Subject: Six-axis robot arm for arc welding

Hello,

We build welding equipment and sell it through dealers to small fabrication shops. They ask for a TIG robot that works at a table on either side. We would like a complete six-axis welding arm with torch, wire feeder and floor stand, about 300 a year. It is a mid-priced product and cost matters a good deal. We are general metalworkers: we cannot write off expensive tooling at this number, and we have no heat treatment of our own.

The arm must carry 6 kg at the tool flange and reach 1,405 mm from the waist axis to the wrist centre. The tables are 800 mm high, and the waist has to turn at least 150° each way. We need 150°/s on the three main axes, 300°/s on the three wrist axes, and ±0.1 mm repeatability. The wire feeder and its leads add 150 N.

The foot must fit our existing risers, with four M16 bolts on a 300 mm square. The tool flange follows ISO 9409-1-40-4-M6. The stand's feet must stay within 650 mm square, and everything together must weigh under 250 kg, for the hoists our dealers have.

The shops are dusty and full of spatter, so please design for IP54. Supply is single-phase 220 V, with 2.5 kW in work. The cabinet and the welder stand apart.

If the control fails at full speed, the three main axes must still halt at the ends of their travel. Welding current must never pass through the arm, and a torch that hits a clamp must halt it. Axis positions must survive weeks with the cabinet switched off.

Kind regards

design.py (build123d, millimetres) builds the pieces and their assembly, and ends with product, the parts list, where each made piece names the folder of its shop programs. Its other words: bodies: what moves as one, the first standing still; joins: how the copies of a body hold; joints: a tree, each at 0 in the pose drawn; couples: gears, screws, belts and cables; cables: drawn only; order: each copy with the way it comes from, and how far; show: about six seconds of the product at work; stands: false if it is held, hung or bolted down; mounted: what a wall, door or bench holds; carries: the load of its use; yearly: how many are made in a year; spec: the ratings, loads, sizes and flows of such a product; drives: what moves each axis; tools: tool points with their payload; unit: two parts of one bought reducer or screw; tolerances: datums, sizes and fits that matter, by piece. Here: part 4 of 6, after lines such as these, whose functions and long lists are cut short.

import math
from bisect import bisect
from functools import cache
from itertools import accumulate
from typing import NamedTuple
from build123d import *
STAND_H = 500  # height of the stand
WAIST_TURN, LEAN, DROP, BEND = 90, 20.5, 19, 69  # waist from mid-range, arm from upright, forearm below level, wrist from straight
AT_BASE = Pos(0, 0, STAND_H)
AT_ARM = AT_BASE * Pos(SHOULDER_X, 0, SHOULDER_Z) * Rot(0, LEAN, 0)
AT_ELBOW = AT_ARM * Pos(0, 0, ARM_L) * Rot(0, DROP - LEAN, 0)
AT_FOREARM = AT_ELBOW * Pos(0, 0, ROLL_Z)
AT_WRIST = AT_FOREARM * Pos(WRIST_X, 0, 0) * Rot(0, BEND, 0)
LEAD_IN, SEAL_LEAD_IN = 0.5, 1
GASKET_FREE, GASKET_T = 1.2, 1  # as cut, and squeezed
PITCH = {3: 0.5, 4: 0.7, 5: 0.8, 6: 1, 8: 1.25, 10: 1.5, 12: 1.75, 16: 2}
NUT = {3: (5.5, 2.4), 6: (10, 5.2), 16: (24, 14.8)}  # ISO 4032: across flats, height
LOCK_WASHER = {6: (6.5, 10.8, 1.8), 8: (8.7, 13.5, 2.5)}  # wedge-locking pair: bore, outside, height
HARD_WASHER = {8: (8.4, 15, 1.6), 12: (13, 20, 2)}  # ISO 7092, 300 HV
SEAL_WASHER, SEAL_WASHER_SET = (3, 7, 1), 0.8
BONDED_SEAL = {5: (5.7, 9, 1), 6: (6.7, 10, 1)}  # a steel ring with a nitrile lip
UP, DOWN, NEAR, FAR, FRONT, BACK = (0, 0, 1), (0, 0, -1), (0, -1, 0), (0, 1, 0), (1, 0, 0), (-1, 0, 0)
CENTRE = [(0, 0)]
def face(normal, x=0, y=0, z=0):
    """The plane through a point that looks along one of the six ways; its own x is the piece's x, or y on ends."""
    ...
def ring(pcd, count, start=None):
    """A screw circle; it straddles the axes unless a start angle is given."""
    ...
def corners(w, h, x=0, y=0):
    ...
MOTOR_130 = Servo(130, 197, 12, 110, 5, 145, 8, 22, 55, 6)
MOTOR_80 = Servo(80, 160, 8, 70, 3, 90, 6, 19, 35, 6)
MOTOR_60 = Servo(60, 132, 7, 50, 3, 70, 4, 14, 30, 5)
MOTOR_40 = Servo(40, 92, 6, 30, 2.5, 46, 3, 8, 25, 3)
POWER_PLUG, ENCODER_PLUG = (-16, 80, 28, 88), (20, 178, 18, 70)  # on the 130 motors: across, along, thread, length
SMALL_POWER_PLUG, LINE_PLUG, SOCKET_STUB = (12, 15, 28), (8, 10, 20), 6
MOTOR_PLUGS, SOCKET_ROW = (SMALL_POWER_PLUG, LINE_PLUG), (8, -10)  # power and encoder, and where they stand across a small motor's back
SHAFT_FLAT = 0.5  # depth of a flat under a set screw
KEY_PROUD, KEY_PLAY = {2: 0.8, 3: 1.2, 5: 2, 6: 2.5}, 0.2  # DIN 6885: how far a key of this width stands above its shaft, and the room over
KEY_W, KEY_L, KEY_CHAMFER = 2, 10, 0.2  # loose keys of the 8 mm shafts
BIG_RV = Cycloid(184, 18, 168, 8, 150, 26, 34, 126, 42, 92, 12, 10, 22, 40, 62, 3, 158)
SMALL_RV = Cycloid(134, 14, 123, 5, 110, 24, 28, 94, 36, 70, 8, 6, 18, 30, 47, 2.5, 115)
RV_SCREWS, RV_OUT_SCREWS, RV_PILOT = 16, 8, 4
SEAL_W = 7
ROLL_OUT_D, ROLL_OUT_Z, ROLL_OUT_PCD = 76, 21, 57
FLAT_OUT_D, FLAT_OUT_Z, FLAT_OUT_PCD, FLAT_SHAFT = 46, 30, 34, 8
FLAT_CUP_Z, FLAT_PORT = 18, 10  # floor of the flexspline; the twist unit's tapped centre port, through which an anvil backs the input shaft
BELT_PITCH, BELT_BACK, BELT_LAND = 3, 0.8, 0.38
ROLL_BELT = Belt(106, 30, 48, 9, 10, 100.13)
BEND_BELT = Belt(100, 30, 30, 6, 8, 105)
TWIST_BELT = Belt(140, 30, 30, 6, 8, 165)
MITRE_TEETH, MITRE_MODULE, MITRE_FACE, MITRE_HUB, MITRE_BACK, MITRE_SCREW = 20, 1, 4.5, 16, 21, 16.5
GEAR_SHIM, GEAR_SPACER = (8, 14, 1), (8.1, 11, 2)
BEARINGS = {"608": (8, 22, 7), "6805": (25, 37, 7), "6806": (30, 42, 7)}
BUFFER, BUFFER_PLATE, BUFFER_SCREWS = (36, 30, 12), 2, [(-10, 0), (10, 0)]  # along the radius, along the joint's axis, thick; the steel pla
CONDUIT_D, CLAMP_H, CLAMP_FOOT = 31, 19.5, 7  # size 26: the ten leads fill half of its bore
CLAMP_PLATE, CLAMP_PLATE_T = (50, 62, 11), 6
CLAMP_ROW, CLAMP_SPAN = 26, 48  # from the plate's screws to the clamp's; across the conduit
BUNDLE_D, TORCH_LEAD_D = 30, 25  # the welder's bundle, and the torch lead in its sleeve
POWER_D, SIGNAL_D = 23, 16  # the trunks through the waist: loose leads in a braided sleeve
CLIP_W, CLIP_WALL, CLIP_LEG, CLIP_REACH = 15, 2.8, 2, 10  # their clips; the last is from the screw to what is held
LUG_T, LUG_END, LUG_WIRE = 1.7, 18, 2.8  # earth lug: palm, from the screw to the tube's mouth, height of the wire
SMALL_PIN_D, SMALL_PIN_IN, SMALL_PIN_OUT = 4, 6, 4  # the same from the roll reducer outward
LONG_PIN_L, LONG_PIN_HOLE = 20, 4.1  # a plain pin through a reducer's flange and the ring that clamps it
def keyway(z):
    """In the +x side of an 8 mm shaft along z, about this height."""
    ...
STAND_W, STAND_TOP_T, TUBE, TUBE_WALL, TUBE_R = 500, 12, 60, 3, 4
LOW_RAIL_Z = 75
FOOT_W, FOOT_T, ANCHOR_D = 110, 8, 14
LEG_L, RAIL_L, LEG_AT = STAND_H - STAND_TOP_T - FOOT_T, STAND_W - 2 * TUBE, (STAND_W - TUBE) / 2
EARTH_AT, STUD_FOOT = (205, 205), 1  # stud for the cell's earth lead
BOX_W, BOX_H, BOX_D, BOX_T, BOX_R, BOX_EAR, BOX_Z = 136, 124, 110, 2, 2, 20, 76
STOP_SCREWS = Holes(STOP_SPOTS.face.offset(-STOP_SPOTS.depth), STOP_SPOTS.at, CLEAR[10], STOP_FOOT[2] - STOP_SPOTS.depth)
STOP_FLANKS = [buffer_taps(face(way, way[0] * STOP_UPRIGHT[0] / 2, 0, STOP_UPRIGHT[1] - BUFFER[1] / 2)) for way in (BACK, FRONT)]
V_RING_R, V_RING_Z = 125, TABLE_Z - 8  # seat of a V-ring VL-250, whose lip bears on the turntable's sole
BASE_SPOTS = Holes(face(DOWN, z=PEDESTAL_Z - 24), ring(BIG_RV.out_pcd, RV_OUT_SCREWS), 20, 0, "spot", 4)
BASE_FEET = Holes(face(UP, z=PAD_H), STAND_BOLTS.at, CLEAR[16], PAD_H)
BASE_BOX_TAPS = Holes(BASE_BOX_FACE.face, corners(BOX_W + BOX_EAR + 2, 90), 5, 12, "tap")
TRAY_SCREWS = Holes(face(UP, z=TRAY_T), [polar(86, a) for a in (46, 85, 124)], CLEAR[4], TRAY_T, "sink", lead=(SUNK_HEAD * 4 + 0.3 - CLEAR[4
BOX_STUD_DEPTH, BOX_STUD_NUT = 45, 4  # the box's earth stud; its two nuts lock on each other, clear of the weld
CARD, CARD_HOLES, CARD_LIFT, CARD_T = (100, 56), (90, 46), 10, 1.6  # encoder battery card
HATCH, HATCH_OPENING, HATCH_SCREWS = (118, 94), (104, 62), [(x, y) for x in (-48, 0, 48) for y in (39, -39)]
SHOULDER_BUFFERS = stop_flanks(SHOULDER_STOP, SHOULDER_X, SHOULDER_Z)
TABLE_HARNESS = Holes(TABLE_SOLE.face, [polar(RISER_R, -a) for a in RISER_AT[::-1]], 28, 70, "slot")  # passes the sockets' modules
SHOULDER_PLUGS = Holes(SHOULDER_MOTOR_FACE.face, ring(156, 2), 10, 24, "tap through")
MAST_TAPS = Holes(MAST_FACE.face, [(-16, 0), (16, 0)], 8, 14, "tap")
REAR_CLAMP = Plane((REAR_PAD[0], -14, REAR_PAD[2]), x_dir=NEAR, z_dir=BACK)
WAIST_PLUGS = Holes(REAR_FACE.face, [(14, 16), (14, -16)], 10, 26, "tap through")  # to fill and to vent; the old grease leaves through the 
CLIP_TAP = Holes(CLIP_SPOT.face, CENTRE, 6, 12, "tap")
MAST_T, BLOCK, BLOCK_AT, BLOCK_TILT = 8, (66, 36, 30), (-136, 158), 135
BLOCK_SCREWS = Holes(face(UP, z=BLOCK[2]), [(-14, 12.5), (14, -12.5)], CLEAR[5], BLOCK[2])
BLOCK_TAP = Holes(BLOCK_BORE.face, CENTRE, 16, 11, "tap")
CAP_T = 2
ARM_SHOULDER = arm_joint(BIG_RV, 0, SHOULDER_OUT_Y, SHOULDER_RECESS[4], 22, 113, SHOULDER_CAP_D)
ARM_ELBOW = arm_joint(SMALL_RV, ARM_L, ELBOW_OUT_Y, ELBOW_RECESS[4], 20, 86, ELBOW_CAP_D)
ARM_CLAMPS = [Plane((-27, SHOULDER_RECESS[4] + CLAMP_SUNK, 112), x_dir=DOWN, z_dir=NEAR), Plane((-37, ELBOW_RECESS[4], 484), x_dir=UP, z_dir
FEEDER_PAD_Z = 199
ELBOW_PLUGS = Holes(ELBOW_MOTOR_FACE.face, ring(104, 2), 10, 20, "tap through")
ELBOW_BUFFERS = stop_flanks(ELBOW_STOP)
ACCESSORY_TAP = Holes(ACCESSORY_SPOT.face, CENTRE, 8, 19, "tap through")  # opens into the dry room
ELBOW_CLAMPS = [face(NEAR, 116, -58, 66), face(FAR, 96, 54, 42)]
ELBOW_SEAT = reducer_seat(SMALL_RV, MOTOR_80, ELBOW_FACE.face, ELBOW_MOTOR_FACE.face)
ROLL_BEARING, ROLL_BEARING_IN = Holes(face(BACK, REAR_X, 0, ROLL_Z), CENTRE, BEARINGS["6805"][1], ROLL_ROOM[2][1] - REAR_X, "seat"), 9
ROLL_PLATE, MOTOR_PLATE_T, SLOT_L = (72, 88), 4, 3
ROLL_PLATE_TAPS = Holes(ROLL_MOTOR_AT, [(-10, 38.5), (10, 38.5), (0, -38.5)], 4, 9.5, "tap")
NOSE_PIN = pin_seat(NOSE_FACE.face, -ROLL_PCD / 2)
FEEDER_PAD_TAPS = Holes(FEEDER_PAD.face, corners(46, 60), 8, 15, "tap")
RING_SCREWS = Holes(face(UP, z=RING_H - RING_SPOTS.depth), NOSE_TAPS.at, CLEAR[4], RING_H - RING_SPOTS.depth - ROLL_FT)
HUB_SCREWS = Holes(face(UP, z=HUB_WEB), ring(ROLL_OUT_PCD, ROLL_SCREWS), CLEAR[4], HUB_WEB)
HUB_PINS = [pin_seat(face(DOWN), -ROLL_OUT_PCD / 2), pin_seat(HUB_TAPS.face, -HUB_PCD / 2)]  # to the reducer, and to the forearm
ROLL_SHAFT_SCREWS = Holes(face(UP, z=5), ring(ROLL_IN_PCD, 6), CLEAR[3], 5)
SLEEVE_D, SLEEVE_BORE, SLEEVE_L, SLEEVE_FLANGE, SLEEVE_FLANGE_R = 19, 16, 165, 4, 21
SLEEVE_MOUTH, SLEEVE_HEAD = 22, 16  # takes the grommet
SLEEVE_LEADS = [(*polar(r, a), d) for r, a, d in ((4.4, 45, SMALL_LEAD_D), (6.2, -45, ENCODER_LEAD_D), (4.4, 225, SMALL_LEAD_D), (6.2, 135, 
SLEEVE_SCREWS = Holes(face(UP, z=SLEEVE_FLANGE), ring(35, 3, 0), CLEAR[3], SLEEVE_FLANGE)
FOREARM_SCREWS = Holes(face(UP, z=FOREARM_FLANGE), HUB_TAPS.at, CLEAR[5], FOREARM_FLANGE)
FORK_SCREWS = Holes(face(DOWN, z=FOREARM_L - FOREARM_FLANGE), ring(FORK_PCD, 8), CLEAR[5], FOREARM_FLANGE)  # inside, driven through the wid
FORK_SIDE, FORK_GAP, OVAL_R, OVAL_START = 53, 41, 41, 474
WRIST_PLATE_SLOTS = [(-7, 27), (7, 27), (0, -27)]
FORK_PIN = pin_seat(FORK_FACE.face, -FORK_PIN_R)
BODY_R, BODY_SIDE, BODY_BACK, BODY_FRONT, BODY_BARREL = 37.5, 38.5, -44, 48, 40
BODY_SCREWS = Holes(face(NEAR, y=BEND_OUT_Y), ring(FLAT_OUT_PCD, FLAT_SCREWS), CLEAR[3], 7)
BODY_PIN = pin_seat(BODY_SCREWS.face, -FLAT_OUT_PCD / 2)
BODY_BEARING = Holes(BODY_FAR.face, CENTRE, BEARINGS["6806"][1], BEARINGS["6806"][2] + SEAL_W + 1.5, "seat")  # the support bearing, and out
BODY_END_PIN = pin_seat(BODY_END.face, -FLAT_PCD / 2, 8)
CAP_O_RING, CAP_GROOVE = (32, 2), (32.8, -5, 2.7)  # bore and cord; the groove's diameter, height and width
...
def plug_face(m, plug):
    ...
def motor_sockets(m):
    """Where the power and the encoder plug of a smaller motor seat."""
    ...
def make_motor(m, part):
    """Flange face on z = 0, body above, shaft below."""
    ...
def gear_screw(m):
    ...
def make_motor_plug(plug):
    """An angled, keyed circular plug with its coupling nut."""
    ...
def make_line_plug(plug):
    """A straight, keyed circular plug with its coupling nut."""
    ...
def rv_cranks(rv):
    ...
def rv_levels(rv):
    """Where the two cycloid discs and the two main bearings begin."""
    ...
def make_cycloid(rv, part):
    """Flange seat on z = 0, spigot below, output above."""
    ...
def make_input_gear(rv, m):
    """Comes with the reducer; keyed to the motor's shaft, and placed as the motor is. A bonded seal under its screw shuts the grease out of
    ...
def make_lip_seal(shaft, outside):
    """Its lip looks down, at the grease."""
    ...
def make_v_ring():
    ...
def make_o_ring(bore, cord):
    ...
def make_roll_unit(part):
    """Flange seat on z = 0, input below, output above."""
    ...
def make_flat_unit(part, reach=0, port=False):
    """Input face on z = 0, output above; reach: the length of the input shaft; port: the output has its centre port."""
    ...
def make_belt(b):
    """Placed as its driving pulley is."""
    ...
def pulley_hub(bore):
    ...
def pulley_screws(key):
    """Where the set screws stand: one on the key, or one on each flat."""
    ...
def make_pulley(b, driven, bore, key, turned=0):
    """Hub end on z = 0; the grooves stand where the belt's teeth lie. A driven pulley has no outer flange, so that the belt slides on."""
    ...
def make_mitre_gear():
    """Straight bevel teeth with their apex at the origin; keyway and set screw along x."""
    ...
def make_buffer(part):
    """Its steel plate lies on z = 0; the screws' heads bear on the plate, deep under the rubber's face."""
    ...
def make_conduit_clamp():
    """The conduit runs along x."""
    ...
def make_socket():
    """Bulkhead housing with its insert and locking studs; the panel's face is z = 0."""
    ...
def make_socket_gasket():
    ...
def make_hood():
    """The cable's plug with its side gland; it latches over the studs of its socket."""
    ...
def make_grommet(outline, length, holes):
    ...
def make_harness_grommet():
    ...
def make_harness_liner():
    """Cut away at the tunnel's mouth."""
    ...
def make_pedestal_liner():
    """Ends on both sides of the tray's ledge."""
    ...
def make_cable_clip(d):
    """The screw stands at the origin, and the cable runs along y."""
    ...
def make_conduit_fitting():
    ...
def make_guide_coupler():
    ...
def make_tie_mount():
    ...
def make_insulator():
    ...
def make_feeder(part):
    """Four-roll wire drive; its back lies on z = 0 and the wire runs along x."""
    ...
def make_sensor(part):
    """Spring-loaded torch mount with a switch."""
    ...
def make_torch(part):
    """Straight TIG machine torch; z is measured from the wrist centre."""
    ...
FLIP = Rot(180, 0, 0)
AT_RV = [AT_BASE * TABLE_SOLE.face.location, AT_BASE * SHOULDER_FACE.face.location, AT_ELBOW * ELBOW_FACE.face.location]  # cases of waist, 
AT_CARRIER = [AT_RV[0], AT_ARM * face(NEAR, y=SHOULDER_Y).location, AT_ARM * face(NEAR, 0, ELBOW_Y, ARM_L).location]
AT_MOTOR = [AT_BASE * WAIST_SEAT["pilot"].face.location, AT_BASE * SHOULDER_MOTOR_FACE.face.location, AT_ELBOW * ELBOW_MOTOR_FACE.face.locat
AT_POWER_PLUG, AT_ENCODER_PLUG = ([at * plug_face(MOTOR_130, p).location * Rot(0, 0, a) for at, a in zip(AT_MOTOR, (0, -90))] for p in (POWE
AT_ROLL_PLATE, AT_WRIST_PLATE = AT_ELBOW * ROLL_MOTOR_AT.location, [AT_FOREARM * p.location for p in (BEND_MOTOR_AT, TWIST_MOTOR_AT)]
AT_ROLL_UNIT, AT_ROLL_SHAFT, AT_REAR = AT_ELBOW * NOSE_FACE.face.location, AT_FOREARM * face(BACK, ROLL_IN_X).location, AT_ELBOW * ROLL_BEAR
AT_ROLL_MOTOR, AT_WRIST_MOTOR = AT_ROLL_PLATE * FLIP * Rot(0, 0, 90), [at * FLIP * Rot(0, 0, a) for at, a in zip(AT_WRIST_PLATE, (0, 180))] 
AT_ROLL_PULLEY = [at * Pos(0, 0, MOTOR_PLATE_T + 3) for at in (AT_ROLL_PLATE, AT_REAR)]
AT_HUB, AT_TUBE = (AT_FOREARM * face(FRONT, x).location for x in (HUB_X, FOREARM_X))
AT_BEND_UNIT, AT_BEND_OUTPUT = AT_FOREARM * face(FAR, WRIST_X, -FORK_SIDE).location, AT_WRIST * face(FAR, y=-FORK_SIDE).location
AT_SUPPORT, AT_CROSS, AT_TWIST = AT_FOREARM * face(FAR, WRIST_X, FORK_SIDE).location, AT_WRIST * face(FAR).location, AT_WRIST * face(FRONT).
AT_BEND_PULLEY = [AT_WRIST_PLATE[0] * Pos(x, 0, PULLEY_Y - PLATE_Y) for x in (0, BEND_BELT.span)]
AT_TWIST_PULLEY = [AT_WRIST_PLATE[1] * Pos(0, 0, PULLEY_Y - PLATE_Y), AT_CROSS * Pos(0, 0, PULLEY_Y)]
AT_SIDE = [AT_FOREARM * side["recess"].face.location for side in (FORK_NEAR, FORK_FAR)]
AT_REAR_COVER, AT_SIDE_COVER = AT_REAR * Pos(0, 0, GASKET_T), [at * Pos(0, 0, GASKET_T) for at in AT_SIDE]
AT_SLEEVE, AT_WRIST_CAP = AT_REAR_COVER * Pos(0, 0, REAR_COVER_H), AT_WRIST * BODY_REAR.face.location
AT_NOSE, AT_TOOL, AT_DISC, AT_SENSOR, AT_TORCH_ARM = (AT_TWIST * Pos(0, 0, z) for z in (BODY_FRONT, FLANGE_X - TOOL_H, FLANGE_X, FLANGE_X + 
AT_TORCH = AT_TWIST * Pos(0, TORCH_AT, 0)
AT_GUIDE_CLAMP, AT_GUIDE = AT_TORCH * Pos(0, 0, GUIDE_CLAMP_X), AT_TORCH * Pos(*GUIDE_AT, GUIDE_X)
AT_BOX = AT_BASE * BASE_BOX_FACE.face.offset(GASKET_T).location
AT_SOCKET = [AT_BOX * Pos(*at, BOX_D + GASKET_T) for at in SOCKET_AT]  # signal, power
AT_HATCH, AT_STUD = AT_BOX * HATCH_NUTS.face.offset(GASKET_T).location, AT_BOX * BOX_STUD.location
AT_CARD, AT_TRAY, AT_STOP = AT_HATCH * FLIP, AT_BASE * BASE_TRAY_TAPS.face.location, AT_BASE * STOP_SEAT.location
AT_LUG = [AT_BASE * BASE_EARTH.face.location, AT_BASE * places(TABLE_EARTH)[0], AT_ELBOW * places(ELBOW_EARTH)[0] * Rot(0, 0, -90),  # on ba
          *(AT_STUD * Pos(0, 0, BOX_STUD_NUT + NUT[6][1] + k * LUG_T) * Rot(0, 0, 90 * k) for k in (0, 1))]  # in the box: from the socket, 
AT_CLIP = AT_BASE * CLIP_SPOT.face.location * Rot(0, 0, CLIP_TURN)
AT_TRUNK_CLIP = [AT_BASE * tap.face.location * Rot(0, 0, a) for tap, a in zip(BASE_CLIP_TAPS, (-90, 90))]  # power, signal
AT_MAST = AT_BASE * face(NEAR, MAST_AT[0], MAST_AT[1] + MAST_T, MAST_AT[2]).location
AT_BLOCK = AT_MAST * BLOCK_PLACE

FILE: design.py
AT_CLAMP = [AT_BASE * REAR_CLAMP.location, *(AT_ARM * c.location for c in ARM_CLAMPS), *(AT_ELBOW * c.location for c in ELBOW_CLAMPS)]
CLAMP_BODIES = ["turntable", "lower arm", "lower arm", "elbow", "elbow"]
AT_BUFFER = [frame * taps.face.location for frame, flanks in ((AT_STOP, STOP_FLANKS), (AT_BASE, SHOULDER_BUFFERS), (AT_ELBOW, ELBOW_BUFFERS)) for taps in flanks]
BUFFER_BODIES = ["ground", "ground", "turntable", "turntable", "elbow", "elbow"]
AT_FEEDER_PLATE, AT_BRACKET, AT_FEEDER = AT_ELBOW * Pos(0, 0, FEEDER_PAD_Z), AT_ELBOW * Pos(0, 0, BRACKET_Z), AT_ELBOW * FEEDER_AT.location
AT_FEEDER_BACK = [AT_FEEDER * Pos(*at, -BRACKET_T) * FLIP for at in FEEDER_SCREWS]
AT_LEAD_CLIP = AT_FEEDER_BACK[-1] * Rot(0, 0, -66)  # under the last of the feeder's screws
AT_LEAD_SUPPORT = AT_FEEDER_PLATE * Pos(0, SUPPORT_BOLTS[0][1], FEEDER_PLATE_T)
AT_GREASE_PLUG = ([AT_BASE * at for at in places(WAIST_PLUGS) + places(SHOULDER_PLUGS)] + [AT_ELBOW * at for at in places(ELBOW_PLUGS)]
                  + [at * Pos(0, 0, rv.out_z) for at, rv in zip(AT_CARRIER, (BIG_RV, BIG_RV, SMALL_RV))] + [AT_WRIST_CAP * WRIST_CAP_PORT.face.location, AT_TOOL])
AT_MOTOR_SOCKETS = [[at * socket.location for socket in motor_sockets(m)]  # power and encoder of elbow, roll, bend and twist
                    for at, m in ((AT_MOTOR[2], MOTOR_80), (AT_ROLL_MOTOR, MOTOR_60), *((at, MOTOR_40) for at in AT_WRIST_MOTOR))]
AT_SENSOR_PLUG = AT_SENSOR * SENSOR_SOCKET.location
AT_SMALL_PIN = [frame * places(seat)[0] * FLIP for frame, seat in ((AT_HUB, HUB_PINS[0]), (AT_HUB, HUB_PINS[1]), (AT_FOREARM, FORK_PIN), (AT_WRIST, BODY_PIN), (AT_TOOL, TOOL_CLOCK))]
AT_LONG_PIN = [frame * places(seat, -seat.depth)[0] for frame, seat in ((AT_ELBOW, NOSE_PIN), (AT_WRIST, BODY_END_PIN))]
AT_KEY = [AT_CROSS * Pos(0, 0, GEAR_KEY), AT_CROSS * Pos(0, 0, PULLEY_KEY), AT_TWIST * Pos(0, 0, GEAR_KEY), AT_BEND_UNIT * Pos(0, 0, FORK_SIDE - PULLEY_KEY)]
KEY_FLOOR = Plane((FLAT_SHAFT / 2 - keyway(0).depth, 0, 0), x_dir=UP, z_dir=FRONT).location
AT_LEGS = [Rot(0, 0, 90 * k) * Pos(LEG_AT, LEG_AT, 0) for k in range(4)]


def spots(frame, at, z=0):
    return [frame * Pos(*p, z) for p in at]


def heads(frame, holes, lift=0):
    return [frame * at for at in places(holes, lift)]


def set_screw(hub, z, shaft, key, length):
    """Through a hub, onto a key or onto the flats."""
    return [hub * Rot(0, 0, angle) * face(FRONT, shaft / 2 + KEY_PROUD.get(key, -SHAFT_FLAT) + length, 0, z).location for angle in pulley_screws(key)]


def motor_screws(frame, m):
    return spots(frame, ring(m.pcd, 4), m.flange)


# Screws by their job: thread, length, and for each place the body and where the heads bear. Cap screws are grade 12.9.
SCREWS = {
    "Base bolt": (16, 55, [("ground", heads(AT_BASE, BASE_FEET, 3))]),
    "Box screw": (5, 12, [("ground", heads(AT_BASE, BASE_BOX_TAPS, GASKET_T + BOX_T))]),
    "Socket screw": (4, 12, [("ground", heads(AT_BOX, BOX_NUTS, GASKET_T + 5))]),
    "Hatch screw": (4, 8, [("ground", spots(AT_HATCH, HATCH_SCREWS, BOX_T))]),
    "Tray screw": (4, 12, [("ground", heads(AT_TRAY, TRAY_SCREWS, -0.15))]),
    "Stop block screw": (10, 25, [("ground", heads(AT_STOP, STOP_SCREWS))]),
    "Buffer screw": (4, 8, [(b, spots(at, BUFFER_SCREWS, BUFFER_PLATE)) for b, at in zip(BUFFER_BODIES, AT_BUFFER)]),
    "Earth screw": (6, 12, [(b, [at * Pos(0, 0, LUG_T + LOCK_WASHER[6][2])]) for b, at in zip(("ground", "turntable", "elbow"), AT_LUG)]),
    "Card screw": (3, 6, [("ground", spots(AT_CARD, corners(*CARD_HOLES), CARD_LIFT + CARD_T)), ("ground", spots(AT_CARD * FLIP, corners(*CARD_HOLES), BOX_T + SEAL_WASHER_SET))]),
    "Large case screw": (8, 35, [("turntable", spots(at, ring(BIG_RV.pcd, RV_SCREWS), BIG_RV.flange)) for at in AT_RV[:2]]),
    "Large carrier screw": (12, 40, [("ground", heads(AT_BASE, BASE_SPOTS)), ("lower arm", spots(AT_CARRIER[1], BASE_SPOTS.at, BIG_RV.out_z + ARM_SHOULDER["screws"].depth + HARD_WASHER[12][2]))]),
    "Large motor screw": (8, 25, [("turntable", motor_screws(at, MOTOR_130)) for at in AT_MOTOR[:2]]),
    "Large gear screw": (6, 20, [(b, [at * FLIP * Pos(0, 0, MOTOR_130.shaft_l + 8 + BONDED_SEAL[6][2])]) for b, at in zip(("waist rotor", "shoulder rotor"), AT_MOTOR)]),
    "Elbow case screw": (5, 25, [("elbow", heads(AT_ELBOW, ELBOW_SEAT["case"], SMALL_RV.flange))]),
    "Elbow carrier screw": (8, 35, [("lower arm", spots(AT_CARRIER[2], ARM_ELBOW["screws"].at, SMALL_RV.out_z + ARM_ELBOW["screws"].depth + HARD_WASHER[8][2]))]),
    "Elbow motor screw": (6, 16, [("elbow", motor_screws(AT_MOTOR[2], MOTOR_80))]),
    "Elbow gear screw": (5, 20, [("elbow rotor", [AT_MOTOR[2] * FLIP * Pos(0, 0, MOTOR_80.shaft_l + 8 + BONDED_SEAL[5][2])])]),
    "Trunk clip screw": (6, 12, [("ground", [at * Pos(0, 0, CLIP_LEG + LOCK_WASHER[6][2]) for at in AT_TRUNK_CLIP])]),
    "Accessory screw": (8, 10, [("elbow", heads(AT_ELBOW, ACCESSORY_TAP))]),
    "Mast screw": (8, 20, [("turntable", heads(AT_BASE, MAST_TAPS, MAST_T + LOCK_WASHER[8][2]))]),
    "Clip screw": (6, 12, [("turntable", heads(AT_BASE, CLIP_TAP, CLIP_LEG + LOCK_WASHER[6][2]))]),
    "Block screw": (5, 35, [("turntable", heads(AT_BLOCK, BLOCK_SCREWS))]),
    "Cap screw": (4, 8, [("lower arm", heads(AT_ARM, end["cap"], CAP_T)) for end in (ARM_SHOULDER, ARM_ELBOW)]),
    "Clamp plate screw": (5, 14, [(b, spots(at, CLAMP_PLATE_TAPS.at, CLAMP_PLATE_T)) for b, at in zip(CLAMP_BODIES, AT_CLAMP)]),
    "Clamp screw": (5, 12, [(b, heads(at, CLAMP_PLATE_TAPS, CLAMP_FOOT)) for b, at in zip(CLAMP_BODIES, AT_CLAMP)]),
    "Roll shaft screw": (3, 10, [("roll input", heads(AT_ROLL_SHAFT, ROLL_SHAFT_SCREWS))]),
    "Nose ring screw": (4, 30, [("elbow", heads(AT_ROLL_UNIT, RING_SCREWS))]),
    "Hub screw": (4, 12, [("forearm", heads(AT_HUB, HUB_SCREWS))]),

    "Roll motor screw": (4, 12, [("elbow", motor_screws(AT_ROLL_PLATE * FLIP, MOTOR_60))]),
    "Motor plate screw": (4, 12, [("elbow", heads(AT_ELBOW, ROLL_PLATE_TAPS, MOTOR_PLATE_T)), *(("forearm", spots(at, WRIST_PLATE_SLOTS, MOTOR_PLATE_T)) for at in AT_WRIST_PLATE)]),
    "Rear cover screw": (4, 35, [("elbow", spots(AT_REAR_COVER, REAR_COVER.screws, REAR_COVER.seat))]),
    "Sleeve screw": (3, 8, [("elbow", heads(AT_SLEEVE, SLEEVE_SCREWS))]),
    "Forearm screw": (5, 20, [("forearm", heads(AT_TUBE, FOREARM_SCREWS))]),
    "Fork screw": (5, 20, [("forearm", heads(AT_TUBE, FORK_SCREWS))]),
    "Cheek screw": (3, 12, [("forearm", spots(at, SUPPORT_SCREWS.at)) for at in AT_SIDE]),
    "Bend output screw": (3, 12, [("wrist", spots(AT_BEND_OUTPUT, BODY_SCREWS.at, FLAT_OUT_Z + BODY_SCREWS.depth))]),
    "Wrist motor screw": (3, 10, [("forearm", motor_screws(at * FLIP, MOTOR_40)) for at in AT_WRIST_PLATE]),
    "Side cover screw": (4, 25, [("forearm", spots(at, SIDE_COVER.screws, SIDE_COVER.seat)) for at in AT_SIDE_COVER]),
    "Wrist cap screw": (3, 8, [("wrist", heads(AT_WRIST_CAP, WRIST_CAP_SCREWS))]),
    "Wrist nose screw": (3, 40, [("wrist", heads(AT_NOSE, NOSE_SCREWS))]),
    "Tool flange screw": (3, 20, [("flange", heads(AT_TOOL, TOOL_SCREWS))]),
    "Disc screw": (6, 16, [("flange", heads(AT_DISC, DISC_SCREWS, 1.6))]),
    "Sensor screw": (4, 16, [("flange", spots(AT_SENSOR, DISC_TAPS.at, 5))]),
    "Pinch screw": (5, 25, [("flange", heads(at, p[1])) for at, p in ((AT_TORCH_ARM, EYE_PINCH), (AT_TORCH_ARM, BLOCK_PINCH), (AT_GUIDE_CLAMP, GUIDE_PINCH))]),
    "Feeder plate screw": (8, 20, [("elbow", heads(AT_ELBOW, FEEDER_PAD_TAPS, FEEDER_PLATE_T + LOCK_WASHER[8][2]))]),
    "Insulator screw": (6, 12, [("elbow", [at * FLIP for at in spots(AT_FEEDER_PLATE, INSULATORS)]), ("elbow", spots(AT_BRACKET, INSULATORS, BRACKET_T))]),
    "Support screw": (6, 20, [("elbow", spots(AT_FEEDER_PLATE, SUPPORT_BOLTS, FEEDER_PLATE_T + SUPPORT_T))]),
    "Tie mount screw": (5, 10, [("elbow", heads(AT_LEAD_SUPPORT, SUPPORT_TAP, 4))]),
    "Feeder screw": (6, 14, [("elbow", [at * Pos(0, 0, LOCK_WASHER[6][2] + under) for at, under in zip(AT_FEEDER_BACK, (0, 0, 0, CLIP_LEG))])]),
    "Roll pulley set screw": (4, 6, [(b, set_screw(at, ROLL_BELT.hub / 2, d, key, 6))
                                     for b, at, d, key in zip(("roll rotor", "roll input"), AT_ROLL_PULLEY, (MOTOR_60.shaft, BEARINGS["6805"][0]), (MOTOR_60.key, 0))]),
    "Wrist pulley set screw": (4, 6, [(b, set_screw(at, BEND_BELT.hub / 2, FLAT_SHAFT, key, 6))
                                      for b, at, key in zip(("bend rotor", "bend input", "twist rotor", "cross shaft"), AT_BEND_PULLEY + AT_TWIST_PULLEY, (MOTOR_40.key, KEY_W) * 2)]),
    "Mitre set screw": (4, 4, [(b, set_screw(at, MITRE_SCREW, FLAT_SHAFT, KEY_W, 4)) for b, at in (("cross shaft", AT_CROSS), ("twist input", AT_TWIST))]),
    "Stem set screw": (5, 8, [("flange", heads(AT_TORCH_ARM, STEM_SET, 8 - STEM_SET.depth))]),
    "Guide set screw": (4, 5, [("flange", heads(AT_GUIDE_CLAMP, GUIDE_SET))]),
}
LOCKED = ("Socket screw", "Card screw", "Large gear screw", "Elbow gear screw", "Fork screw", "Roll shaft screw", "Motor plate screw", "Roll pulley set screw",
          "Wrist pulley set screw", "Mitre set screw", "Roll motor screw", "Wrist motor screw", "Insulator screw", "Support screw", "Tray screw", "Buffer screw")  # go in with medium thread lock


def standard(name):
    return "ISO4026" if "set screw" in name else {"Cap screw": "ISO7380", "Buffer screw": "ISO7380", "Tray screw": "ISO10642"}.get(name, "ISO4762")


def screws(name):
    d, length, sets = SCREWS[name]
    kind = standard(name)
    screw = make_set_screw(d, length) if kind == "ISO4026" else make_sunk_screw(d, length) if kind == "ISO10642" else make_screw(d, length, kind)
    return [at * screw for _, group in sets for at in group]


def washers(size, screw, k=0, squeeze=0):
    return [at * Pos(0, 0, squeeze / 2 - size[2]) * make_tube(*size) for at in SCREWS[screw][2][k][1]]


if __name__ == "__main__":
    leg, rail, foot, clamp_plate, side_cover, side_gasket, wrist_plate = make_stand_leg(), make_stand_rail(), make_stand_foot(), make_clamp_plate(), make_side_cover(), make_side_gasket(), make_wrist_motor_plate()
    standoff, squeeze = make_standoff(), Pos(0, 0, (GASKET_T - GASKET_FREE) / 2)
    assembly = Compound(children=[
        *[at * foot for at in AT_LEGS],  # Stand foot
        *[at * Pos(0, 0, FOOT_T) * leg for at in AT_LEGS],  # Stand leg
        *[at * face(BACK, -TUBE / 2, 0, z).location * rail for z in (LOW_RAIL_Z, STAND_H - STAND_TOP_T - TUBE / 2) for at in AT_LEGS],  # Stand rail
        Pos(0, 0, STAND_H - STAND_TOP_T) * make_stand_top(),  # Stand top-1
        AT_BASE * Pos(EARTH_AT) * make_weld_stud(),  # Earth stud-1
        AT_BASE * Pos(*EARTH_AT, STUD_FOOT) * make_nut(6),  # Earth nut-1
        AT_BASE * make_base(),  # Base-1
        AT_BASE * Pos(0, 0, V_RING_Z) * make_v_ring(),  # Waist V-ring-1
        AT_BASE * make_harness_liner(),  # Harness liner-1
        AT_BASE * make_pedestal_liner(),  # Pedestal liner-1
        AT_TRAY * make_cable_tray(),  # Cable tray-1
        *screws("Tray screw"),  # Tray screw, thread lock
        AT_STOP * make_stop_block(),  # Stop block-1
        *screws("Stop block screw"),  # Stop block screw
        AT_TRUNK_CLIP[0] * make_cable_clip(POWER_D),  # Power trunk clip-1
        AT_TRUNK_CLIP[1] * make_cable_clip(SIGNAL_D),  # Signal trunk clip-1
        *washers(LOCK_WASHER[6], "Trunk clip screw"),  # Trunk lock washer
        *screws("Trunk clip screw"),  # Trunk clip screw
        *screws("Base bolt"),  # Base bolt
        *[at * make_tube(17, 30, 3) for at in heads(AT_BASE, BASE_FEET)],  # Base washer
        *[at * make_nut(16) for at in spots(AT_BASE, BASE_FEET.at, -STAND_TOP_T - NUT[16][1])],  # Base nut
        AT_BOX * Pos(0, 0, -GASKET_T) * squeeze * make_box_gasket(),  # Box gasket-1
        AT_BOX * make_connector_box(),  # Connector box-1
        *screws("Box screw"),  # Box screw
        *[at * Pos(0, 0, -GASKET_T) * squeeze * make_socket_gasket() for at in AT_SOCKET],  # Socket gasket
        AT_SOCKET[1] * make_socket(),  # Power socket-1
        AT_SOCKET[0] * make_socket(),  # Signal socket-1
        AT_SOCKET[1] * make_hood(),  # Power cable plug-1
        AT_SOCKET[0] * make_hood(),  # Signal cable plug-1
        *[at * FLIP * make_clinch_nut() for at in heads(AT_BOX, BOX_NUTS, -BOX_T)],  # Socket nut
        *[at * FLIP * make_clinch_nut() for at in heads(AT_BOX, HATCH_NUTS, -BOX_T)],  # Hatch nut
        *screws("Socket screw"),  # Socket screw, thread lock
        AT_STUD * make_weld_stud(),  # Earth stud-2
        AT_STUD * Pos(0, 0, BOX_STUD_NUT) * make_nut(6),  # Earth nut-2
        *[at * make_earth_lug() for at in AT_LUG],  # Earth lug
        *[at * Pos(0, 0, LUG_T) * make_tube(*LOCK_WASHER[6]) for at in AT_LUG[:3] + AT_LUG[4:]],  # Earth lock washer
        *screws("Earth screw"),  # Earth screw
        AT_LUG[4] * Pos(0, 0, LUG_T + LOCK_WASHER[6][2]) * make_nut(6),  # Earth nut-3
        AT_HATCH * Pos(0, 0, -GASKET_T) * squeeze * make_hatch_gasket(),  # Hatch gasket-1
        AT_HATCH * make_battery_hatch(),  # Battery hatch-1
        *screws("Hatch screw"),  # Hatch screw
        AT_CARD * Pos(0, 0, CARD_LIFT) * make_battery_card(),  # Battery card-1
        *[at * standoff for at in spots(AT_CARD, corners(*CARD_HOLES))],  # Card standoff
        *washers(SEAL_WASHER, "Card screw", 1, SEAL_WASHER[2] - SEAL_WASHER_SET),  # Card sealing washer
        *screws("Card screw"),  # Card screw, thread lock

        AT_BASE * make_turntable(),  # Turntable-1
        *[at * make_cycloid(BIG_RV, "case") for at in AT_RV[:2]],  # Large reducer case
        *[at * make_cycloid(BIG_RV, "carrier") for at in AT_CARRIER[:2]],  # Large reducer carrier
        *[at * Pos(0, 0, z) * make_cycloid(BIG_RV, "bearing") for at in AT_CARRIER[:2] for z in rv_levels(BIG_RV)[1]],  # Large reducer bearing
        *[at * Pos(0, 0, z) * make_cycloid(BIG_RV, "disc") for at in AT_CARRIER[:2] for z in rv_levels(BIG_RV)[0]],  # Large cycloid disc
        *[at * make_cycloid(BIG_RV, "crank") for c in AT_CARRIER[:2] for at in spots(c, rv_cranks(BIG_RV))],  # Large crankshaft
        *[at * make_input_gear(BIG_RV, MOTOR_130) for at in AT_MOTOR[:2]],  # Large input gear
        *[at * Pos(0, 0, 0.7 * BIG_RV.cord - 9) * make_o_ring(BIG_RV.body - 1.6 * BIG_RV.cord, BIG_RV.cord) for at in AT_RV[:2]],  # Large O-ring
        *[at * Pos(0, 0, -MOTOR_130.pilot_h - SEAL_W - 3) * make_lip_seal(BIG_RV.sleeve, BIG_RV.seal) for at in AT_MOTOR[:2]],  # Large lip seal
        *[at * Pos(BIG_RV.out_pcd / 2, 0, BIG_RV.out_z) * make_locating_pin(BIG_RV.dowel) for at in AT_CARRIER[:2]],  # Large dowel
        *[at * make_motor(MOTOR_130, "stator") for at in AT_MOTOR[:2]],  # Large motor stator
        *[at * make_motor(MOTOR_130, "rotor") for at in AT_MOTOR[:2]],  # Large motor rotor
        *[at * make_motor(MOTOR_130, "brake") for at in AT_MOTOR[:2]],  # Large motor brake
        *[at * make_motor(MOTOR_130, "encoder") for at in AT_MOTOR[:2]],  # Large motor encoder
        *[at * make_motor_plug(POWER_PLUG) for at in AT_POWER_PLUG],  # Power plug
        *[at * make_motor_plug(ENCODER_PLUG) for at in AT_ENCODER_PLUG],  # Encoder plug
        *screws("Large case screw"),  # Large case screw
        *washers(HARD_WASHER[12], "Large carrier screw", 1),  # Shoulder washer
        *screws("Large carrier screw"),  # Large carrier screw
        *screws("Large motor screw"),  # Large motor screw
        *[seal for k in (0, 1) for seal in washers(BONDED_SEAL[6], "Large gear screw", k)],  # Large gear seal
        *screws("Large gear screw"),  # Large gear screw, thread lock
        *[at * make_grease_plug() for at in AT_GREASE_PLUG],  # Grease plug
        *[at * make_buffer("rubber") for at in AT_BUFFER],  # Stop buffer
        *[at * make_buffer("plate") for at in AT_BUFFER],  # Stop buffer plate
        *screws("Buffer screw"),  # Buffer screw, thread lock
        AT_BASE * TABLE_HARNESS.face.location * make_harness_grommet(),  # Harness grommet-1
        AT_CLIP * make_cable_clip(BUNDLE_D),  # Bundle clip-1
        *washers(LOCK_WASHER[6], "Clip screw"),  # Clip lock washer
        *screws("Clip screw"),  # Clip screw
        AT_MAST * make_conduit_mast(),  # Conduit mast-1
        *washers(LOCK_WASHER[8], "Mast screw"),  # Mast lock washer
        *screws("Mast screw"),  # Mast screw
        AT_BLOCK * make_conduit_block(),  # Conduit block-1
        *screws("Block screw"),  # Block screw
        AT_BLOCK * BLOCK_TAP.face.location * make_conduit_fitting(),  # Conduit fitting-1

        AT_ARM * make_lower_arm(),  # Lower arm-1
        AT_ARM * ARM_SHOULDER["cap"].face.location * make_shoulder_cap(),  # Shoulder cap-1
        AT_ARM * ARM_ELBOW["cap"].face.location * make_elbow_cap(),  # Elbow cap-1
        *screws("Cap screw"),  # Cap screw
        *[at * clamp_plate for at in AT_CLAMP],  # Clamp plate
        *[at * Pos(CLAMP_ROW, 0, CLAMP_PLATE_T) * make_conduit_clamp() for at in AT_CLAMP],  # Conduit clamp
        *screws("Clamp plate screw"),  # Clamp plate screw
        *screws("Clamp screw"),  # Clamp screw

        AT_ELBOW * make_elbow_housing(),  # Elbow housing-1
        AT_RV[2] * make_cycloid(SMALL_RV, "case"),  # Elbow reducer case-1
        AT_CARRIER[2] * make_cycloid(SMALL_RV, "carrier"),  # Elbow reducer carrier-1
        *[AT_CARRIER[2] * Pos(0, 0, z) * make_cycloid(SMALL_RV, "bearing") for z in rv_levels(SMALL_RV)[1]],  # Elbow reducer bearing
        *[AT_CARRIER[2] * Pos(0, 0, z) * make_cycloid(SMALL_RV, "disc") for z in rv_levels(SMALL_RV)[0]],  # Elbow cycloid disc
        *[at * make_cycloid(SMALL_RV, "crank") for at in spots(AT_CARRIER[2], rv_cranks(SMALL_RV))],  # Elbow crankshaft
        AT_MOTOR[2] * make_input_gear(SMALL_RV, MOTOR_80),  # Elbow input gear-1
        AT_RV[2] * Pos(0, 0, 0.7 * SMALL_RV.cord - 9) * make_o_ring(SMALL_RV.body - 1.6 * SMALL_RV.cord, SMALL_RV.cord),  # Elbow O-ring-1
        AT_MOTOR[2] * Pos(0, 0, -MOTOR_80.pilot_h - SEAL_W - 3) * make_lip_seal(SMALL_RV.sleeve, SMALL_RV.seal),  # Elbow lip seal-1
        AT_CARRIER[2] * Pos(SMALL_RV.out_pcd / 2, 0, SMALL_RV.out_z) * make_locating_pin(SMALL_RV.dowel),  # Elbow dowel-1
        AT_MOTOR[2] * make_motor(MOTOR_80, "stator"),  # Elbow motor stator-1
        AT_MOTOR[2] * make_motor(MOTOR_80, "rotor"),  # Elbow motor rotor-1
        AT_MOTOR[2] * make_motor(MOTOR_80, "brake"),  # Elbow motor brake-1
        AT_MOTOR[2] * make_motor(MOTOR_80, "encoder"),  # Elbow motor encoder-1
        *screws("Elbow case screw"),  # Elbow case screw
        *washers(HARD_WASHER[8], "Elbow carrier screw"),  # Elbow washer
        *screws("Elbow carrier screw"),  # Elbow carrier screw
        *screws("Elbow motor screw"),  # Elbow motor screw
        *washers(BONDED_SEAL[5], "Elbow gear screw"),  # Elbow gear seal
        *screws("Elbow gear screw"),  # Elbow gear screw, thread lock
        AT_MOTOR_SOCKETS[0][0] * make_line_plug(SMALL_POWER_PLUG),  # Elbow motor plug-1
        *screws("Accessory screw"),  # Accessory screw

        AT_ROLL_UNIT * make_roll_unit("housing"),  # Roll reducer housing-1
        AT_ROLL_UNIT * make_roll_unit("output"),  # Roll reducer output-1
        AT_ROLL_UNIT * make_roll_unit("input"),  # Roll reducer input-1
        AT_ROLL_SHAFT * make_roll_shaft(),  # Roll shaft-1
        *screws("Roll shaft screw"),  # Roll shaft screw, thread lock
        AT_REAR * Pos(0, 0, -ROLL_BEARING_IN) * make_bearing("6805", "inner"),  # Roll bearing inner ring-1
        AT_REAR * Pos(0, 0, -ROLL_BEARING_IN) * make_bearing("6805", "outer"),  # Roll bearing outer ring-1
        AT_ROLL_UNIT * make_nose_ring(),  # Nose ring-1
        *screws("Nose ring screw"),  # Nose ring screw
        *[at * make_tube(0, SMALL_PIN_D, LONG_PIN_L, 0.4) for at in AT_LONG_PIN],  # Flange dowel
        AT_ROLL_PLATE * make_roll_motor_plate(),  # Roll motor plate-1
        AT_ROLL_MOTOR * make_motor(MOTOR_60, "stator"),  # Roll motor stator-1
        AT_ROLL_PLATE * FLIP * make_motor(MOTOR_60, "rotor"),  # Roll motor rotor-1
        AT_ROLL_MOTOR * make_motor(MOTOR_60, "brake"),  # Roll motor brake-1
        AT_ROLL_MOTOR * make_motor(MOTOR_60, "encoder"),  # Roll motor encoder-1
        *screws("Roll motor screw"),  # Roll motor screw, thread lock
        *[at * make_line_plug(SMALL_POWER_PLUG) for at, _ in AT_MOTOR_SOCKETS[1:]],  # Small power plug
        *[at * make_line_plug(LINE_PLUG) for _, at in AT_MOTOR_SOCKETS],  # Small plug
        *screws("Motor plate screw"),  # Motor plate screw, thread lock
        AT_ROLL_PULLEY[0] * make_pulley(ROLL_BELT, False, MOTOR_60.shaft, MOTOR_60.key),  # Roll motor pulley-1
        AT_ROLL_PULLEY[1] * make_pulley(ROLL_BELT, True, BEARINGS["6805"][0], 0),  # Roll shaft pulley-1
        *screws("Roll pulley set screw"),  # Roll pulley set screw, thread lock
        AT_ROLL_PULLEY[0] * Rot(0, 0, 180) * make_belt(ROLL_BELT),  # Roll belt-1
        AT_REAR * squeeze * make_rear_gasket(),  # Rear gasket-1
        AT_REAR_COVER * make_rear_cover(),  # Rear cover-1
        *screws("Rear cover screw"),  # Rear cover screw
        AT_SLEEVE * make_cable_sleeve(),  # Cable sleeve-1
        *screws("Sleeve screw"),  # Sleeve screw
        AT_SLEEVE * Pos(0, 0, SLEEVE_HEAD) * make_grommet(disc(SLEEVE_MOUTH / 2 + 0.7), SLEEVE_HEAD - SLEEVE_FLANGE, SLEEVE_LEADS),  # Sleeve grommet-1

        AT_HUB * make_forearm_hub(),  # Forearm hub-1
        *screws("Hub screw"),  # Hub screw
        *[at * make_locating_pin(SMALL_PIN_D, SMALL_PIN_IN, SMALL_PIN_OUT) for at in AT_SMALL_PIN],  # Small dowel
        AT_TUBE * make_forearm(),  # Forearm-1
        *screws("Forearm screw"),  # Forearm screw
        AT_FOREARM * make_wrist_fork(),  # Wrist fork-1
        *screws("Fork screw"),  # Fork screw, thread lock
        *[at * wrist_plate for at in AT_WRIST_PLATE],  # Wrist motor plate
        *[at * make_motor(MOTOR_40, "stator") for at in AT_WRIST_MOTOR],  # Wrist motor stator
        *[at * FLIP * make_motor(MOTOR_40, "rotor") for at in AT_WRIST_PLATE],  # Wrist motor rotor
        *[at * make_motor(MOTOR_40, "brake") for at in AT_WRIST_MOTOR],  # Wrist motor brake
        *[at * make_motor(MOTOR_40, "encoder") for at in AT_WRIST_MOTOR],  # Wrist motor encoder
        *screws("Wrist motor screw"),  # Wrist motor screw, thread lock
        *[at * make_pulley(BEND_BELT, False, FLAT_SHAFT, MOTOR_40.key) for at in (AT_BEND_PULLEY[0], AT_TWIST_PULLEY[0])],  # Wrist pulley
        AT_BEND_PULLEY[1] * make_pulley(BEND_BELT, True, FLAT_SHAFT, KEY_W),  # Bend input pulley-1
        AT_TWIST_PULLEY[1] * make_pulley(TWIST_BELT, True, FLAT_SHAFT, KEY_W, BEND),  # Cross shaft pulley-1
        *screws("Wrist pulley set screw"),  # Wrist pulley set screw, thread lock
        AT_BEND_PULLEY[0] * make_belt(BEND_BELT),  # Bend belt-1
        AT_TWIST_PULLEY[0] * make_belt(TWIST_BELT),  # Twist belt-1
        *[at * squeeze * side_gasket for at in AT_SIDE],  # Side gasket
        *[at * side_cover for at in AT_SIDE_COVER],  # Side cover
        *screws("Side cover screw"),  # Side cover screw

        AT_WRIST * make_wrist_body(),  # Wrist body-1
        AT_BEND_UNIT * make_flat_unit("housing"),  # Bend reducer housing-1
        AT_BEND_OUTPUT * make_flat_unit("output"),  # Bend reducer output-1
        AT_BEND_UNIT * make_flat_unit("input", CROSS_ENDS[1] - FORK_SIDE),  # Bend reducer input-1
        *screws("Cheek screw"),  # Cheek screw
        *screws("Bend output screw"),  # Bend output screw
        AT_SUPPORT * make_support_hub(),  # Support hub-1
        AT_CROSS * Pos(0, 0, BODY_SIDE - BODY_BEARING.depth) * make_bearing("6806", "inner"),  # Support bearing inner ring-1
        AT_CROSS * Pos(0, 0, BODY_SIDE - BODY_BEARING.depth) * make_bearing("6806", "outer"),  # Support bearing outer ring-1
        AT_CROSS * make_cross_shaft(),  # Cross shaft-1
        AT_CROSS * Pos(0, 0, BODY_SIDE - LEAD_IN - SEAL_W) * make_lip_seal(*BEARINGS["6806"][:2]),  # Wrist lip seal-1
        *[at * KEY_FLOOR * make_shaft_key() for at in AT_KEY],  # Shaft key
        *[at * make_bearing("608", "inner") for at in (AT_CROSS * Pos(0, 0, 24), AT_CROSS * Pos(0, 0, 44), AT_TWIST * Pos(0, 0, 24))],  # Small bearing inner ring
        *[at * make_bearing("608", "outer") for at in (AT_CROSS * Pos(0, 0, 24), AT_CROSS * Pos(0, 0, 44), AT_TWIST * Pos(0, 0, 24))],  # Small bearing outer ring
        AT_SUPPORT * Pos(0, 0, CIRCLIP_GROOVE[1]) * make_circlip(),  # Bore circlip-1
        *[at * Pos(0, 0, MITRE_BACK + GEAR_SHIM[2]) * make_tube(*GEAR_SPACER) for at in (AT_CROSS, AT_TWIST)],  # Gear spacer
        *[at * Pos(0, 0, MITRE_BACK) * make_tube(*GEAR_SHIM) for at in (AT_CROSS, AT_TWIST)],  # Gear shim
        *[at * make_mitre_gear() for at in (AT_CROSS, AT_TWIST)],  # Mitre gear
        *screws("Mitre set screw"),  # Mitre set screw, thread lock
        AT_NOSE * make_flat_unit("housing"),  # Twist reducer housing-1
        AT_NOSE * make_flat_unit("output", port=True),  # Twist reducer output-1
        AT_NOSE * make_flat_unit("input", BODY_FRONT - 8),  # Twist reducer input-1
        AT_NOSE * make_wrist_nose(),  # Wrist nose-1
        *screws("Wrist nose screw"),  # Wrist nose screw
        AT_WRIST_CAP * make_wrist_cap(),  # Wrist cap-1
        AT_WRIST_CAP * Pos(0, 0, CAP_GROOVE[1] + CAP_GROOVE[2] / 2) * make_o_ring(*CAP_O_RING),  # Wrist O-ring-1
        *screws("Wrist cap screw"),  # Wrist cap screw
        AT_TOOL * make_tool_flange(),  # Tool flange-1
        *screws("Tool flange screw"),  # Tool flange screw

        AT_DISC * Pos(*TOOL_PIN.at[0], -TOOL_PIN.depth) * make_tube(0, 6, 14, 0.6),  # Tool dowel-1
        AT_DISC * make_insulating_disc(),  # Insulating disc-1
        *[at * make_tube(6.4, 12, 1.6) for at in heads(AT_DISC, DISC_SCREWS)],  # Disc washer
        *screws("Disc screw"),  # Disc screw
        *[at * make_tube(0, DISC_PLUG_D, DISC_PLUG_H, LEAD_IN) for at in heads(AT_DISC, DISC_SPOTS, -DISC_PLUG_H)],  # Insulating plug
        AT_SENSOR * make_sensor("body"),  # Collision sensor body-1
        AT_SENSOR * make_sensor("boot"),  # Collision sensor boot-1

        AT_SENSOR * make_sensor("stem"),  # Collision sensor stem-1
        *screws("Sensor screw"),  # Sensor screw
        AT_SENSOR_PLUG * make_line_plug(LINE_PLUG),  # Sensor plug-1
        AT_TORCH_ARM * make_torch_arm(),  # Torch arm-1
        *screws("Stem set screw"),  # Stem set screw
        AT_TORCH * make_torch("handle"),  # Torch handle-1
        AT_TORCH * make_torch("barrel"),  # Torch barrel-1
        AT_TORCH * make_torch("nozzle"),  # Torch nozzle-1
        AT_TORCH * make_torch("electrode"),  # Torch electrode-1
        AT_GUIDE_CLAMP * make_guide_clamp(),  # Guide clamp-1
        *screws("Pinch screw"),  # Pinch screw
        AT_GUIDE * make_wire_guide(),  # Wire guide-1
        AT_GUIDE * make_guide_coupler(),  # Guide coupler-1
        *screws("Guide set screw"),  # Guide set screw

        AT_FEEDER_PLATE * make_feeder_plate(),  # Feeder plate-1
        *washers(LOCK_WASHER[8], "Feeder plate screw"),  # Plate lock washer
        *screws("Feeder plate screw"),  # Feeder plate screw
        *[at * make_insulator() for at in spots(AT_FEEDER_PLATE, INSULATORS, FEEDER_PLATE_T)],  # Insulator
        *screws("Insulator screw"),  # Insulator screw, thread lock
        AT_LEAD_SUPPORT * make_lead_support(),  # Lead support-1
        *screws("Support screw"),  # Support screw, thread lock
        *[at * make_nut(6) for at in spots(AT_FEEDER_PLATE, SUPPORT_BOLTS, -NUT[6][1])],  # Support nut
        AT_LEAD_SUPPORT * SUPPORT_TIP.location * make_tie_mount(),  # Tie mount-1
        *screws("Tie mount screw"),  # Tie mount screw
        AT_BRACKET * make_feeder_bracket(),  # Feeder bracket-1
        AT_FEEDER * make_feeder("frame"),  # Feeder frame-1
        AT_FEEDER * make_feeder("motor"),  # Feeder motor-1
        AT_FEEDER * make_feeder("gears"),  # Feeder rolls-1
        AT_FEEDER * make_feeder("rear arm"),  # Feeder rear arm-1
        AT_FEEDER * make_feeder("front arm"),  # Feeder front arm-1
        AT_LEAD_CLIP * make_cable_clip(TORCH_LEAD_D),  # Torch lead clip-1
        *washers(LOCK_WASHER[6], "Feeder screw"),  # Feeder lock washer
        *screws("Feeder screw"),  # Feeder screw
    ])


# ---------------------------------------------------------------- product
def copies(name, count=1, first=1):
    return [f"{name}-{k}" for k in range(first, first + count)]


def screw_title(name):
    return name + ", thread lock" * (name in LOCKED)


def screw_copies(name, k=0):
    groups = [group for _, group in SCREWS[name][2]]
    return copies(screw_title(name), len(groups[k]), 1 + sum(map(len, groups[:k])))


def point(frame, *p):
    return [round(v, 3) for v in (frame * Pos(*p)).position] if p else [round(v, 3) for v in frame.position]


def heading(frame, way=UP):
    return [round(v, 6) for v in (frame * Pos(way)).position - frame.position]


def put(names, frame=Location(), travel=40, way=UP):
    return {"put": [names] if isinstance(names, str) else names, "from": heading(frame, way), "travel": travel}


def first(names):
    return {"put": [names] if isinstance(names, str) else names}


def drive_in(name, k=0):
    _, length, sets = SCREWS[name]
    return put(screw_copies(name, k), sets[k][1][0], length + 25 * ("set screw" not in name) + 2)


def group(name, *steps):
    return {"group": name, "steps": list(steps)}


def threads(d, at, z0, z1, male=False, pitch=None):
    return [{"male": male, "d": d, "pitch": pitch or PITCH[d], "from": [*p, z0], "to": [*p, z1]} for p in at]


def side_threads(z, bore, key, hub):
    """For the M4 set screws of a hub."""
    radii = bore / 2 + (KEY_PROUD[key] + KEY_PLAY if key else 0), hub / 2
    return [{"male": False, "d": 4, "pitch": PITCH[4], **{end: point(Rot(0, 0, angle), r, 0, z) for end, r in zip(("from", "to"), radii)}} for angle in pulley_screws(key)]


def socket_thread(socket, plug):
    return {"male": True, "d": plug[0], "pitch": 1, "from": point(socket.location, 0, 0, SOCKET_STUB), "to": point(socket.location)}


def made(folder, material, finish, **more):
    return {"folder": folder, "material": material, "finish": finish, **more}


def bought(name, material, finish, grams, **more):
    return {"bought": name, "material": material, "finish": finish, "grams": grams, **more}


def motor_pieces(name, m, sold_as, grams):
    sockets = {part: [{"male": True, "d": p[2], "pitch": 1.5, "from": point(plug_face(m, p).location, 0, 0, 20), "to": point(plug_face(m, p).location, 0, 0, 6)}]
               for part, p in (("stator", POWER_PLUG), ("encoder", ENCODER_PLUG)) if m == MOTOR_130}
    if m == MOTOR_80:
        sockets = {part: [socket_thread(socket, plug)] for part, socket, plug in zip(("stator", "encoder"), motor_sockets(m), MOTOR_PLUGS)}
    if gear_screw(m):
        sockets["rotor"] = threads(gear_screw(m), CENTRE, -m.shaft_l, 18 - m.shaft_l)
    else:
        sockets["encoder"] = [socket_thread(socket, plug) for socket, plug in zip(motor_sockets(m), MOTOR_PLUGS)]
    return {f"{name} motor {part}": bought(sold_as, material, finish, round(share * grams), **({"threads": sockets[part]} if part in sockets else {}))
            for part, share, material, finish in (("stator", 0.52, "steel", "black paint"), ("rotor", 0.24, "steel", "bright steel"), ("brake", 0.18, "steel", "black paint"),
                                                  ("encoder", 0.06, "aluminium", "black paint"))}


def cycloid_pieces(name, rv, sold_as, grams):
    taps = threads(rv.out_screw, ring(rv.out_pcd, RV_OUT_SCREWS), rv.out_z, rv.out_z - 1.5 * rv.out_screw - 3) + threads(10, CENTRE, rv.out_z, rv.out_z - 10)
    return {f"{name} {part}": bought(sold_as, "alloy steel", finish, round(share * grams), **more)
            for part, share, finish, more in (("reducer case", 0.29, ORANGE, {}), ("reducer carrier", 0.36, "bright steel", {"threads": taps}), ("reducer bearing", 0.03, "bright steel", {}),
                                              ("cycloid disc", 0.07, "grey steel", {}), ("crankshaft", 0.017, "grey steel", {}), ("input gear", 0.06, "blackened steel", {}))}


def flat_unit_pieces(name, sold_as, port=False):
    taps = threads(3, BODY_SCREWS.at, FLAT_OUT_Z, FLAT_OUT_Z - 6.5) + threads(FLAT_PORT, CENTRE, FLAT_OUT_Z, FLAT_CUP_Z) * port
    return {f"{name} reducer housing": bought(sold_as, "alloy steel", "grey steel", 270), f"{name} reducer input": bought(sold_as, "alloy steel", "bright steel", 70),
            f"{name} reducer output": bought(sold_as, "bearing steel", "bright steel", 160, threads=taps)}


def pulley_piece(b, driven, bore, key, grams):
    sold_as = f"timing pulley HTD 3M, {b.driven if driven else b.driver} teeth, {b.width} mm belt, bore {bore}" + f", keyway {key}" * bool(key) + ", one flange" * driven
    return bought(sold_as, "aluminium 6061", "aluminium", grams, threads=side_threads(b.hub / 2, bore, key, pulley_hub(bore)))


def belt_piece(b):
    return bought(f"timing belt HTD 3M, 3 mm pitch, {b.width} wide, endless, {b.teeth * BELT_PITCH} long, {b.teeth} teeth", "rubber", "black rubber", round(b.teeth * b.width / 150, 1), flexible=True)


def motor_unit(name, k=1):
    return [f"{name} motor {part}-{k}" for part in ("stator", "brake", "encoder", "rotor")]


def carrier_unit(name, k=1):
    return [f"{name} reducer carrier-{k}", *copies(f"{name} reducer bearing", 2, 2 * k - 1), *copies(f"{name} cycloid disc", 2, 2 * k - 1), *copies(f"{name} crankshaft", 3, 3 * k - 2)]


def wave_unit(name):
    return [f"{name} reducer {part}-1" for part in ("housing", "output", "input")]


def rings(name, k=1):
    return [f"{name} bearing inner ring-{k}", f"{name} bearing outer ring-{k}"]


def clamp_set(k):
    return [f"Clamp plate-{k}", f"Conduit clamp-{k}"]


def buffer_set(k):
    return [f"Stop buffer plate-{k}", f"Stop buffer-{k}"]


def earth_set(k):
    return [f"Earth lug-{k}", f"Earth lock washer-{k}"]


def bore_fit(seat, size="H7", **more):
    """A bored seat, by a point on its wall."""
    return {"at": point(places(seat)[0], 0, seat.d / 2, -(seat.depth + seat.lead) / 2), "size": size, "ra": 1.6, **more}


def turned_fit(d, z, size, **more):
    """A round face about the piece's z. Spigots and journals are drawn at the middle of their band, and take js."""
    return {"at": [round(d / 2, 3), 0, z], "size": size, "ra": 0.8, **more}


def level(at, r, band=0.05):
    """A plane face, by a point r off its origin."""
    return {"at": point(at.location, r, 0, 0), "place": band}


def fits(*features, datums=()):
    return {"general": "ISO 2768-mK", "features": list(features), **({"datums": [f["at"] for f in datums]} if datums else {})}


def drive_fits(seat):
    return bore_fit(seat["spigot"]), bore_fit(seat["pilot"]), bore_fit(seat["seal"], "H8")


def hinge(name, on, moves, frame, way=UP, **more):
    return {"name": name, "type": "hinge", "on": on, "moves": moves, "at": point(frame), "axis": heading(frame, way), **more}


def travel(limits, drawn):
    return [limits[0] - drawn, limits[1] - drawn]


def pose(seconds, *angles, **more):
    return {"move": dict(zip(("waist", "shoulder", "elbow", "roll", "bend", "twist"), angles)), "seconds": seconds, **more}


ORANGE, WHITE, BLACK = "#d2581c paint", "#dcdbd2 paint", "#141618 paint"
FEEDER, SENSOR, TORCH = "four-roll wire feeder, 24 V 80 W gearmotor with encoder", "torch collision sensor with switch, 24 V", "straight TIG machine torch, 200 A, gas cooled"
STOP_BUFFER = "polyurethane stop buffer 36 x 30 x 12, 95 Shore A, bonded to a steel plate, for two M4"
ROLL_UNIT = "strain wave reducer, hollow unit 25, 50 to 1, 39 N m, bore 29, with oil seals"
PIECES = {
    "Stand top": made("stand_top", "mild steel S235", WHITE), "Stand leg": made("stand_leg", "mild steel S235", WHITE),
    "Stand rail": made("stand_rail", "mild steel S235", WHITE), "Stand foot": made("stand_foot", "mild steel S235", WHITE),
    "Base": made("base", "cast iron", BLACK), "Connector box": made("connector_box", "steel DC01", BLACK), "Box gasket": made("box_gasket", "rubber NBR", "black rubber"), "Battery card": made("battery_card", "FR4", "green"),
    "Battery hatch": made("battery_hatch", "steel DC01", BLACK), "Hatch gasket": made("hatch_gasket", "rubber NBR", "black rubber"),
    "Cable tray": made("cable_tray", "stainless steel 304", "stainless steel"), "Stop block": made("stop_block", "alloy steel 42CrMo4", "blackened steel"),
    "Turntable": made("turntable", "ductile iron", ORANGE), "Conduit mast": made("conduit_mast", "mild steel S235", "zinc steel"),
    "Conduit block": made("conduit_block", "aluminium 6061-T6", BLACK), "Clamp plate": made("clamp_plate", "mild steel S235", "zinc steel"),
    "Lower arm": made("lower_arm", "aluminium A356", ORANGE), "Shoulder cap": made("shoulder_cap", "aluminium 5052-H32", ORANGE), "Elbow cap": made("elbow_cap", "aluminium 5052-H32", ORANGE),
    "Elbow housing": made("elbow_housing", "aluminium A356", ORANGE), "Rear cover": made("rear_cover", "aluminium A356", ORANGE), "Rear gasket": made("rear_gasket", "rubber NBR", "black rubber"),
    "Roll motor plate": made("roll_motor_plate", "mild steel S235", "zinc steel"), "Roll shaft": made("roll_shaft", "steel C45", "blackened steel"),
    "Nose ring": made("nose_ring", "aluminium 6061-T6", ORANGE), "Cable sleeve": made("cable_sleeve", "acetal (POM)", "white plastic"),
    "Forearm hub": made("forearm_hub", "aluminium 7075-T6", ORANGE), "Forearm": made("forearm", "aluminium A356", ORANGE), "Wrist fork": made("wrist_fork", "aluminium A356", ORANGE),
    "Wrist motor plate": made("wrist_motor_plate", "mild steel S235", "zinc steel"), "Side cover": made("side_cover", "aluminium A356", ORANGE),
    "Side gasket": made("side_gasket", "rubber NBR", "black rubber"), "Support hub": made("support_hub", "steel C45", "blackened steel"),
    "Cross shaft": made("cross_shaft", "steel C45", "blackened steel"), "Wrist body": made("wrist_body", "aluminium A356", ORANGE), "Wrist nose": made("wrist_nose", "aluminium 6061-T6", ORANGE),
    "Wrist cap": made("wrist_cap", "aluminium 6061-T6", ORANGE), "Tool flange": made("tool_flange", "steel C45", "blackened steel"),
    "Insulating disc": made("insulating_disc", "phenolic laminate", "#b9b6ae plastic"), "Torch arm": made("torch_arm", "aluminium 6061-T6", "aluminium"),
    "Guide clamp": made("guide_clamp", "aluminium 6061-T6", "aluminium"), "Wire guide": made("wire_guide", "copper", "copper"),
    "Feeder plate": made("feeder_plate", "mild steel S235", "zinc steel"), "Lead support": made("lead_support", "mild steel S235", "zinc steel"),
    "Feeder bracket": made("feeder_bracket", "mild steel S235", "#141a24 paint"),

    **motor_pieces("Large", MOTOR_130, "AC servo motor, 130 flange, 220 V 1.8 kW, 6 N m, 3000 rpm, with 24 V brake 10 N m and 17-bit absolute encoder, thermal protector", 8600),
    **motor_pieces("Elbow", MOTOR_80, "AC servo motor, 80 flange, 220 V 750 W, 2.4 N m, 5000 rpm, with 24 V brake 3.2 N m and 17-bit absolute encoder, thermal protector", 3200),
    **motor_pieces("Roll", MOTOR_60, "AC servo motor, 60 flange, 220 V 200 W, 0.64 N m, 6000 rpm, with 24 V brake 1.3 N m and 17-bit absolute encoder, thermal protector", 1400),
    **motor_pieces("Wrist", MOTOR_40, "AC servo motor, 40 flange, 220 V 100 W, 0.32 N m, 6000 rpm, with 24 V brake 0.35 N m and 17-bit absolute encoder, thermal protector", 620),
    **cycloid_pieces("Large", BIG_RV, "two-stage cycloidal reducer, size 60, 101 to 1, 600 N m, with angular-contact bearings, oil seal and grease outlet", 8900),
    **cycloid_pieces("Elbow", SMALL_RV, "two-stage cycloidal reducer, size 25, 101 to 1, 245 N m, with angular-contact bearings, oil seal and grease outlet", 3900),
    "Roll reducer housing": bought(ROLL_UNIT, "alloy steel", "grey steel", 1428),
    "Roll reducer output": bought(ROLL_UNIT, "bearing steel", "bright steel", 420, threads=threads(4, HUB_SCREWS.at, ROLL_OUT_Z, ROLL_OUT_Z - 6.5)),
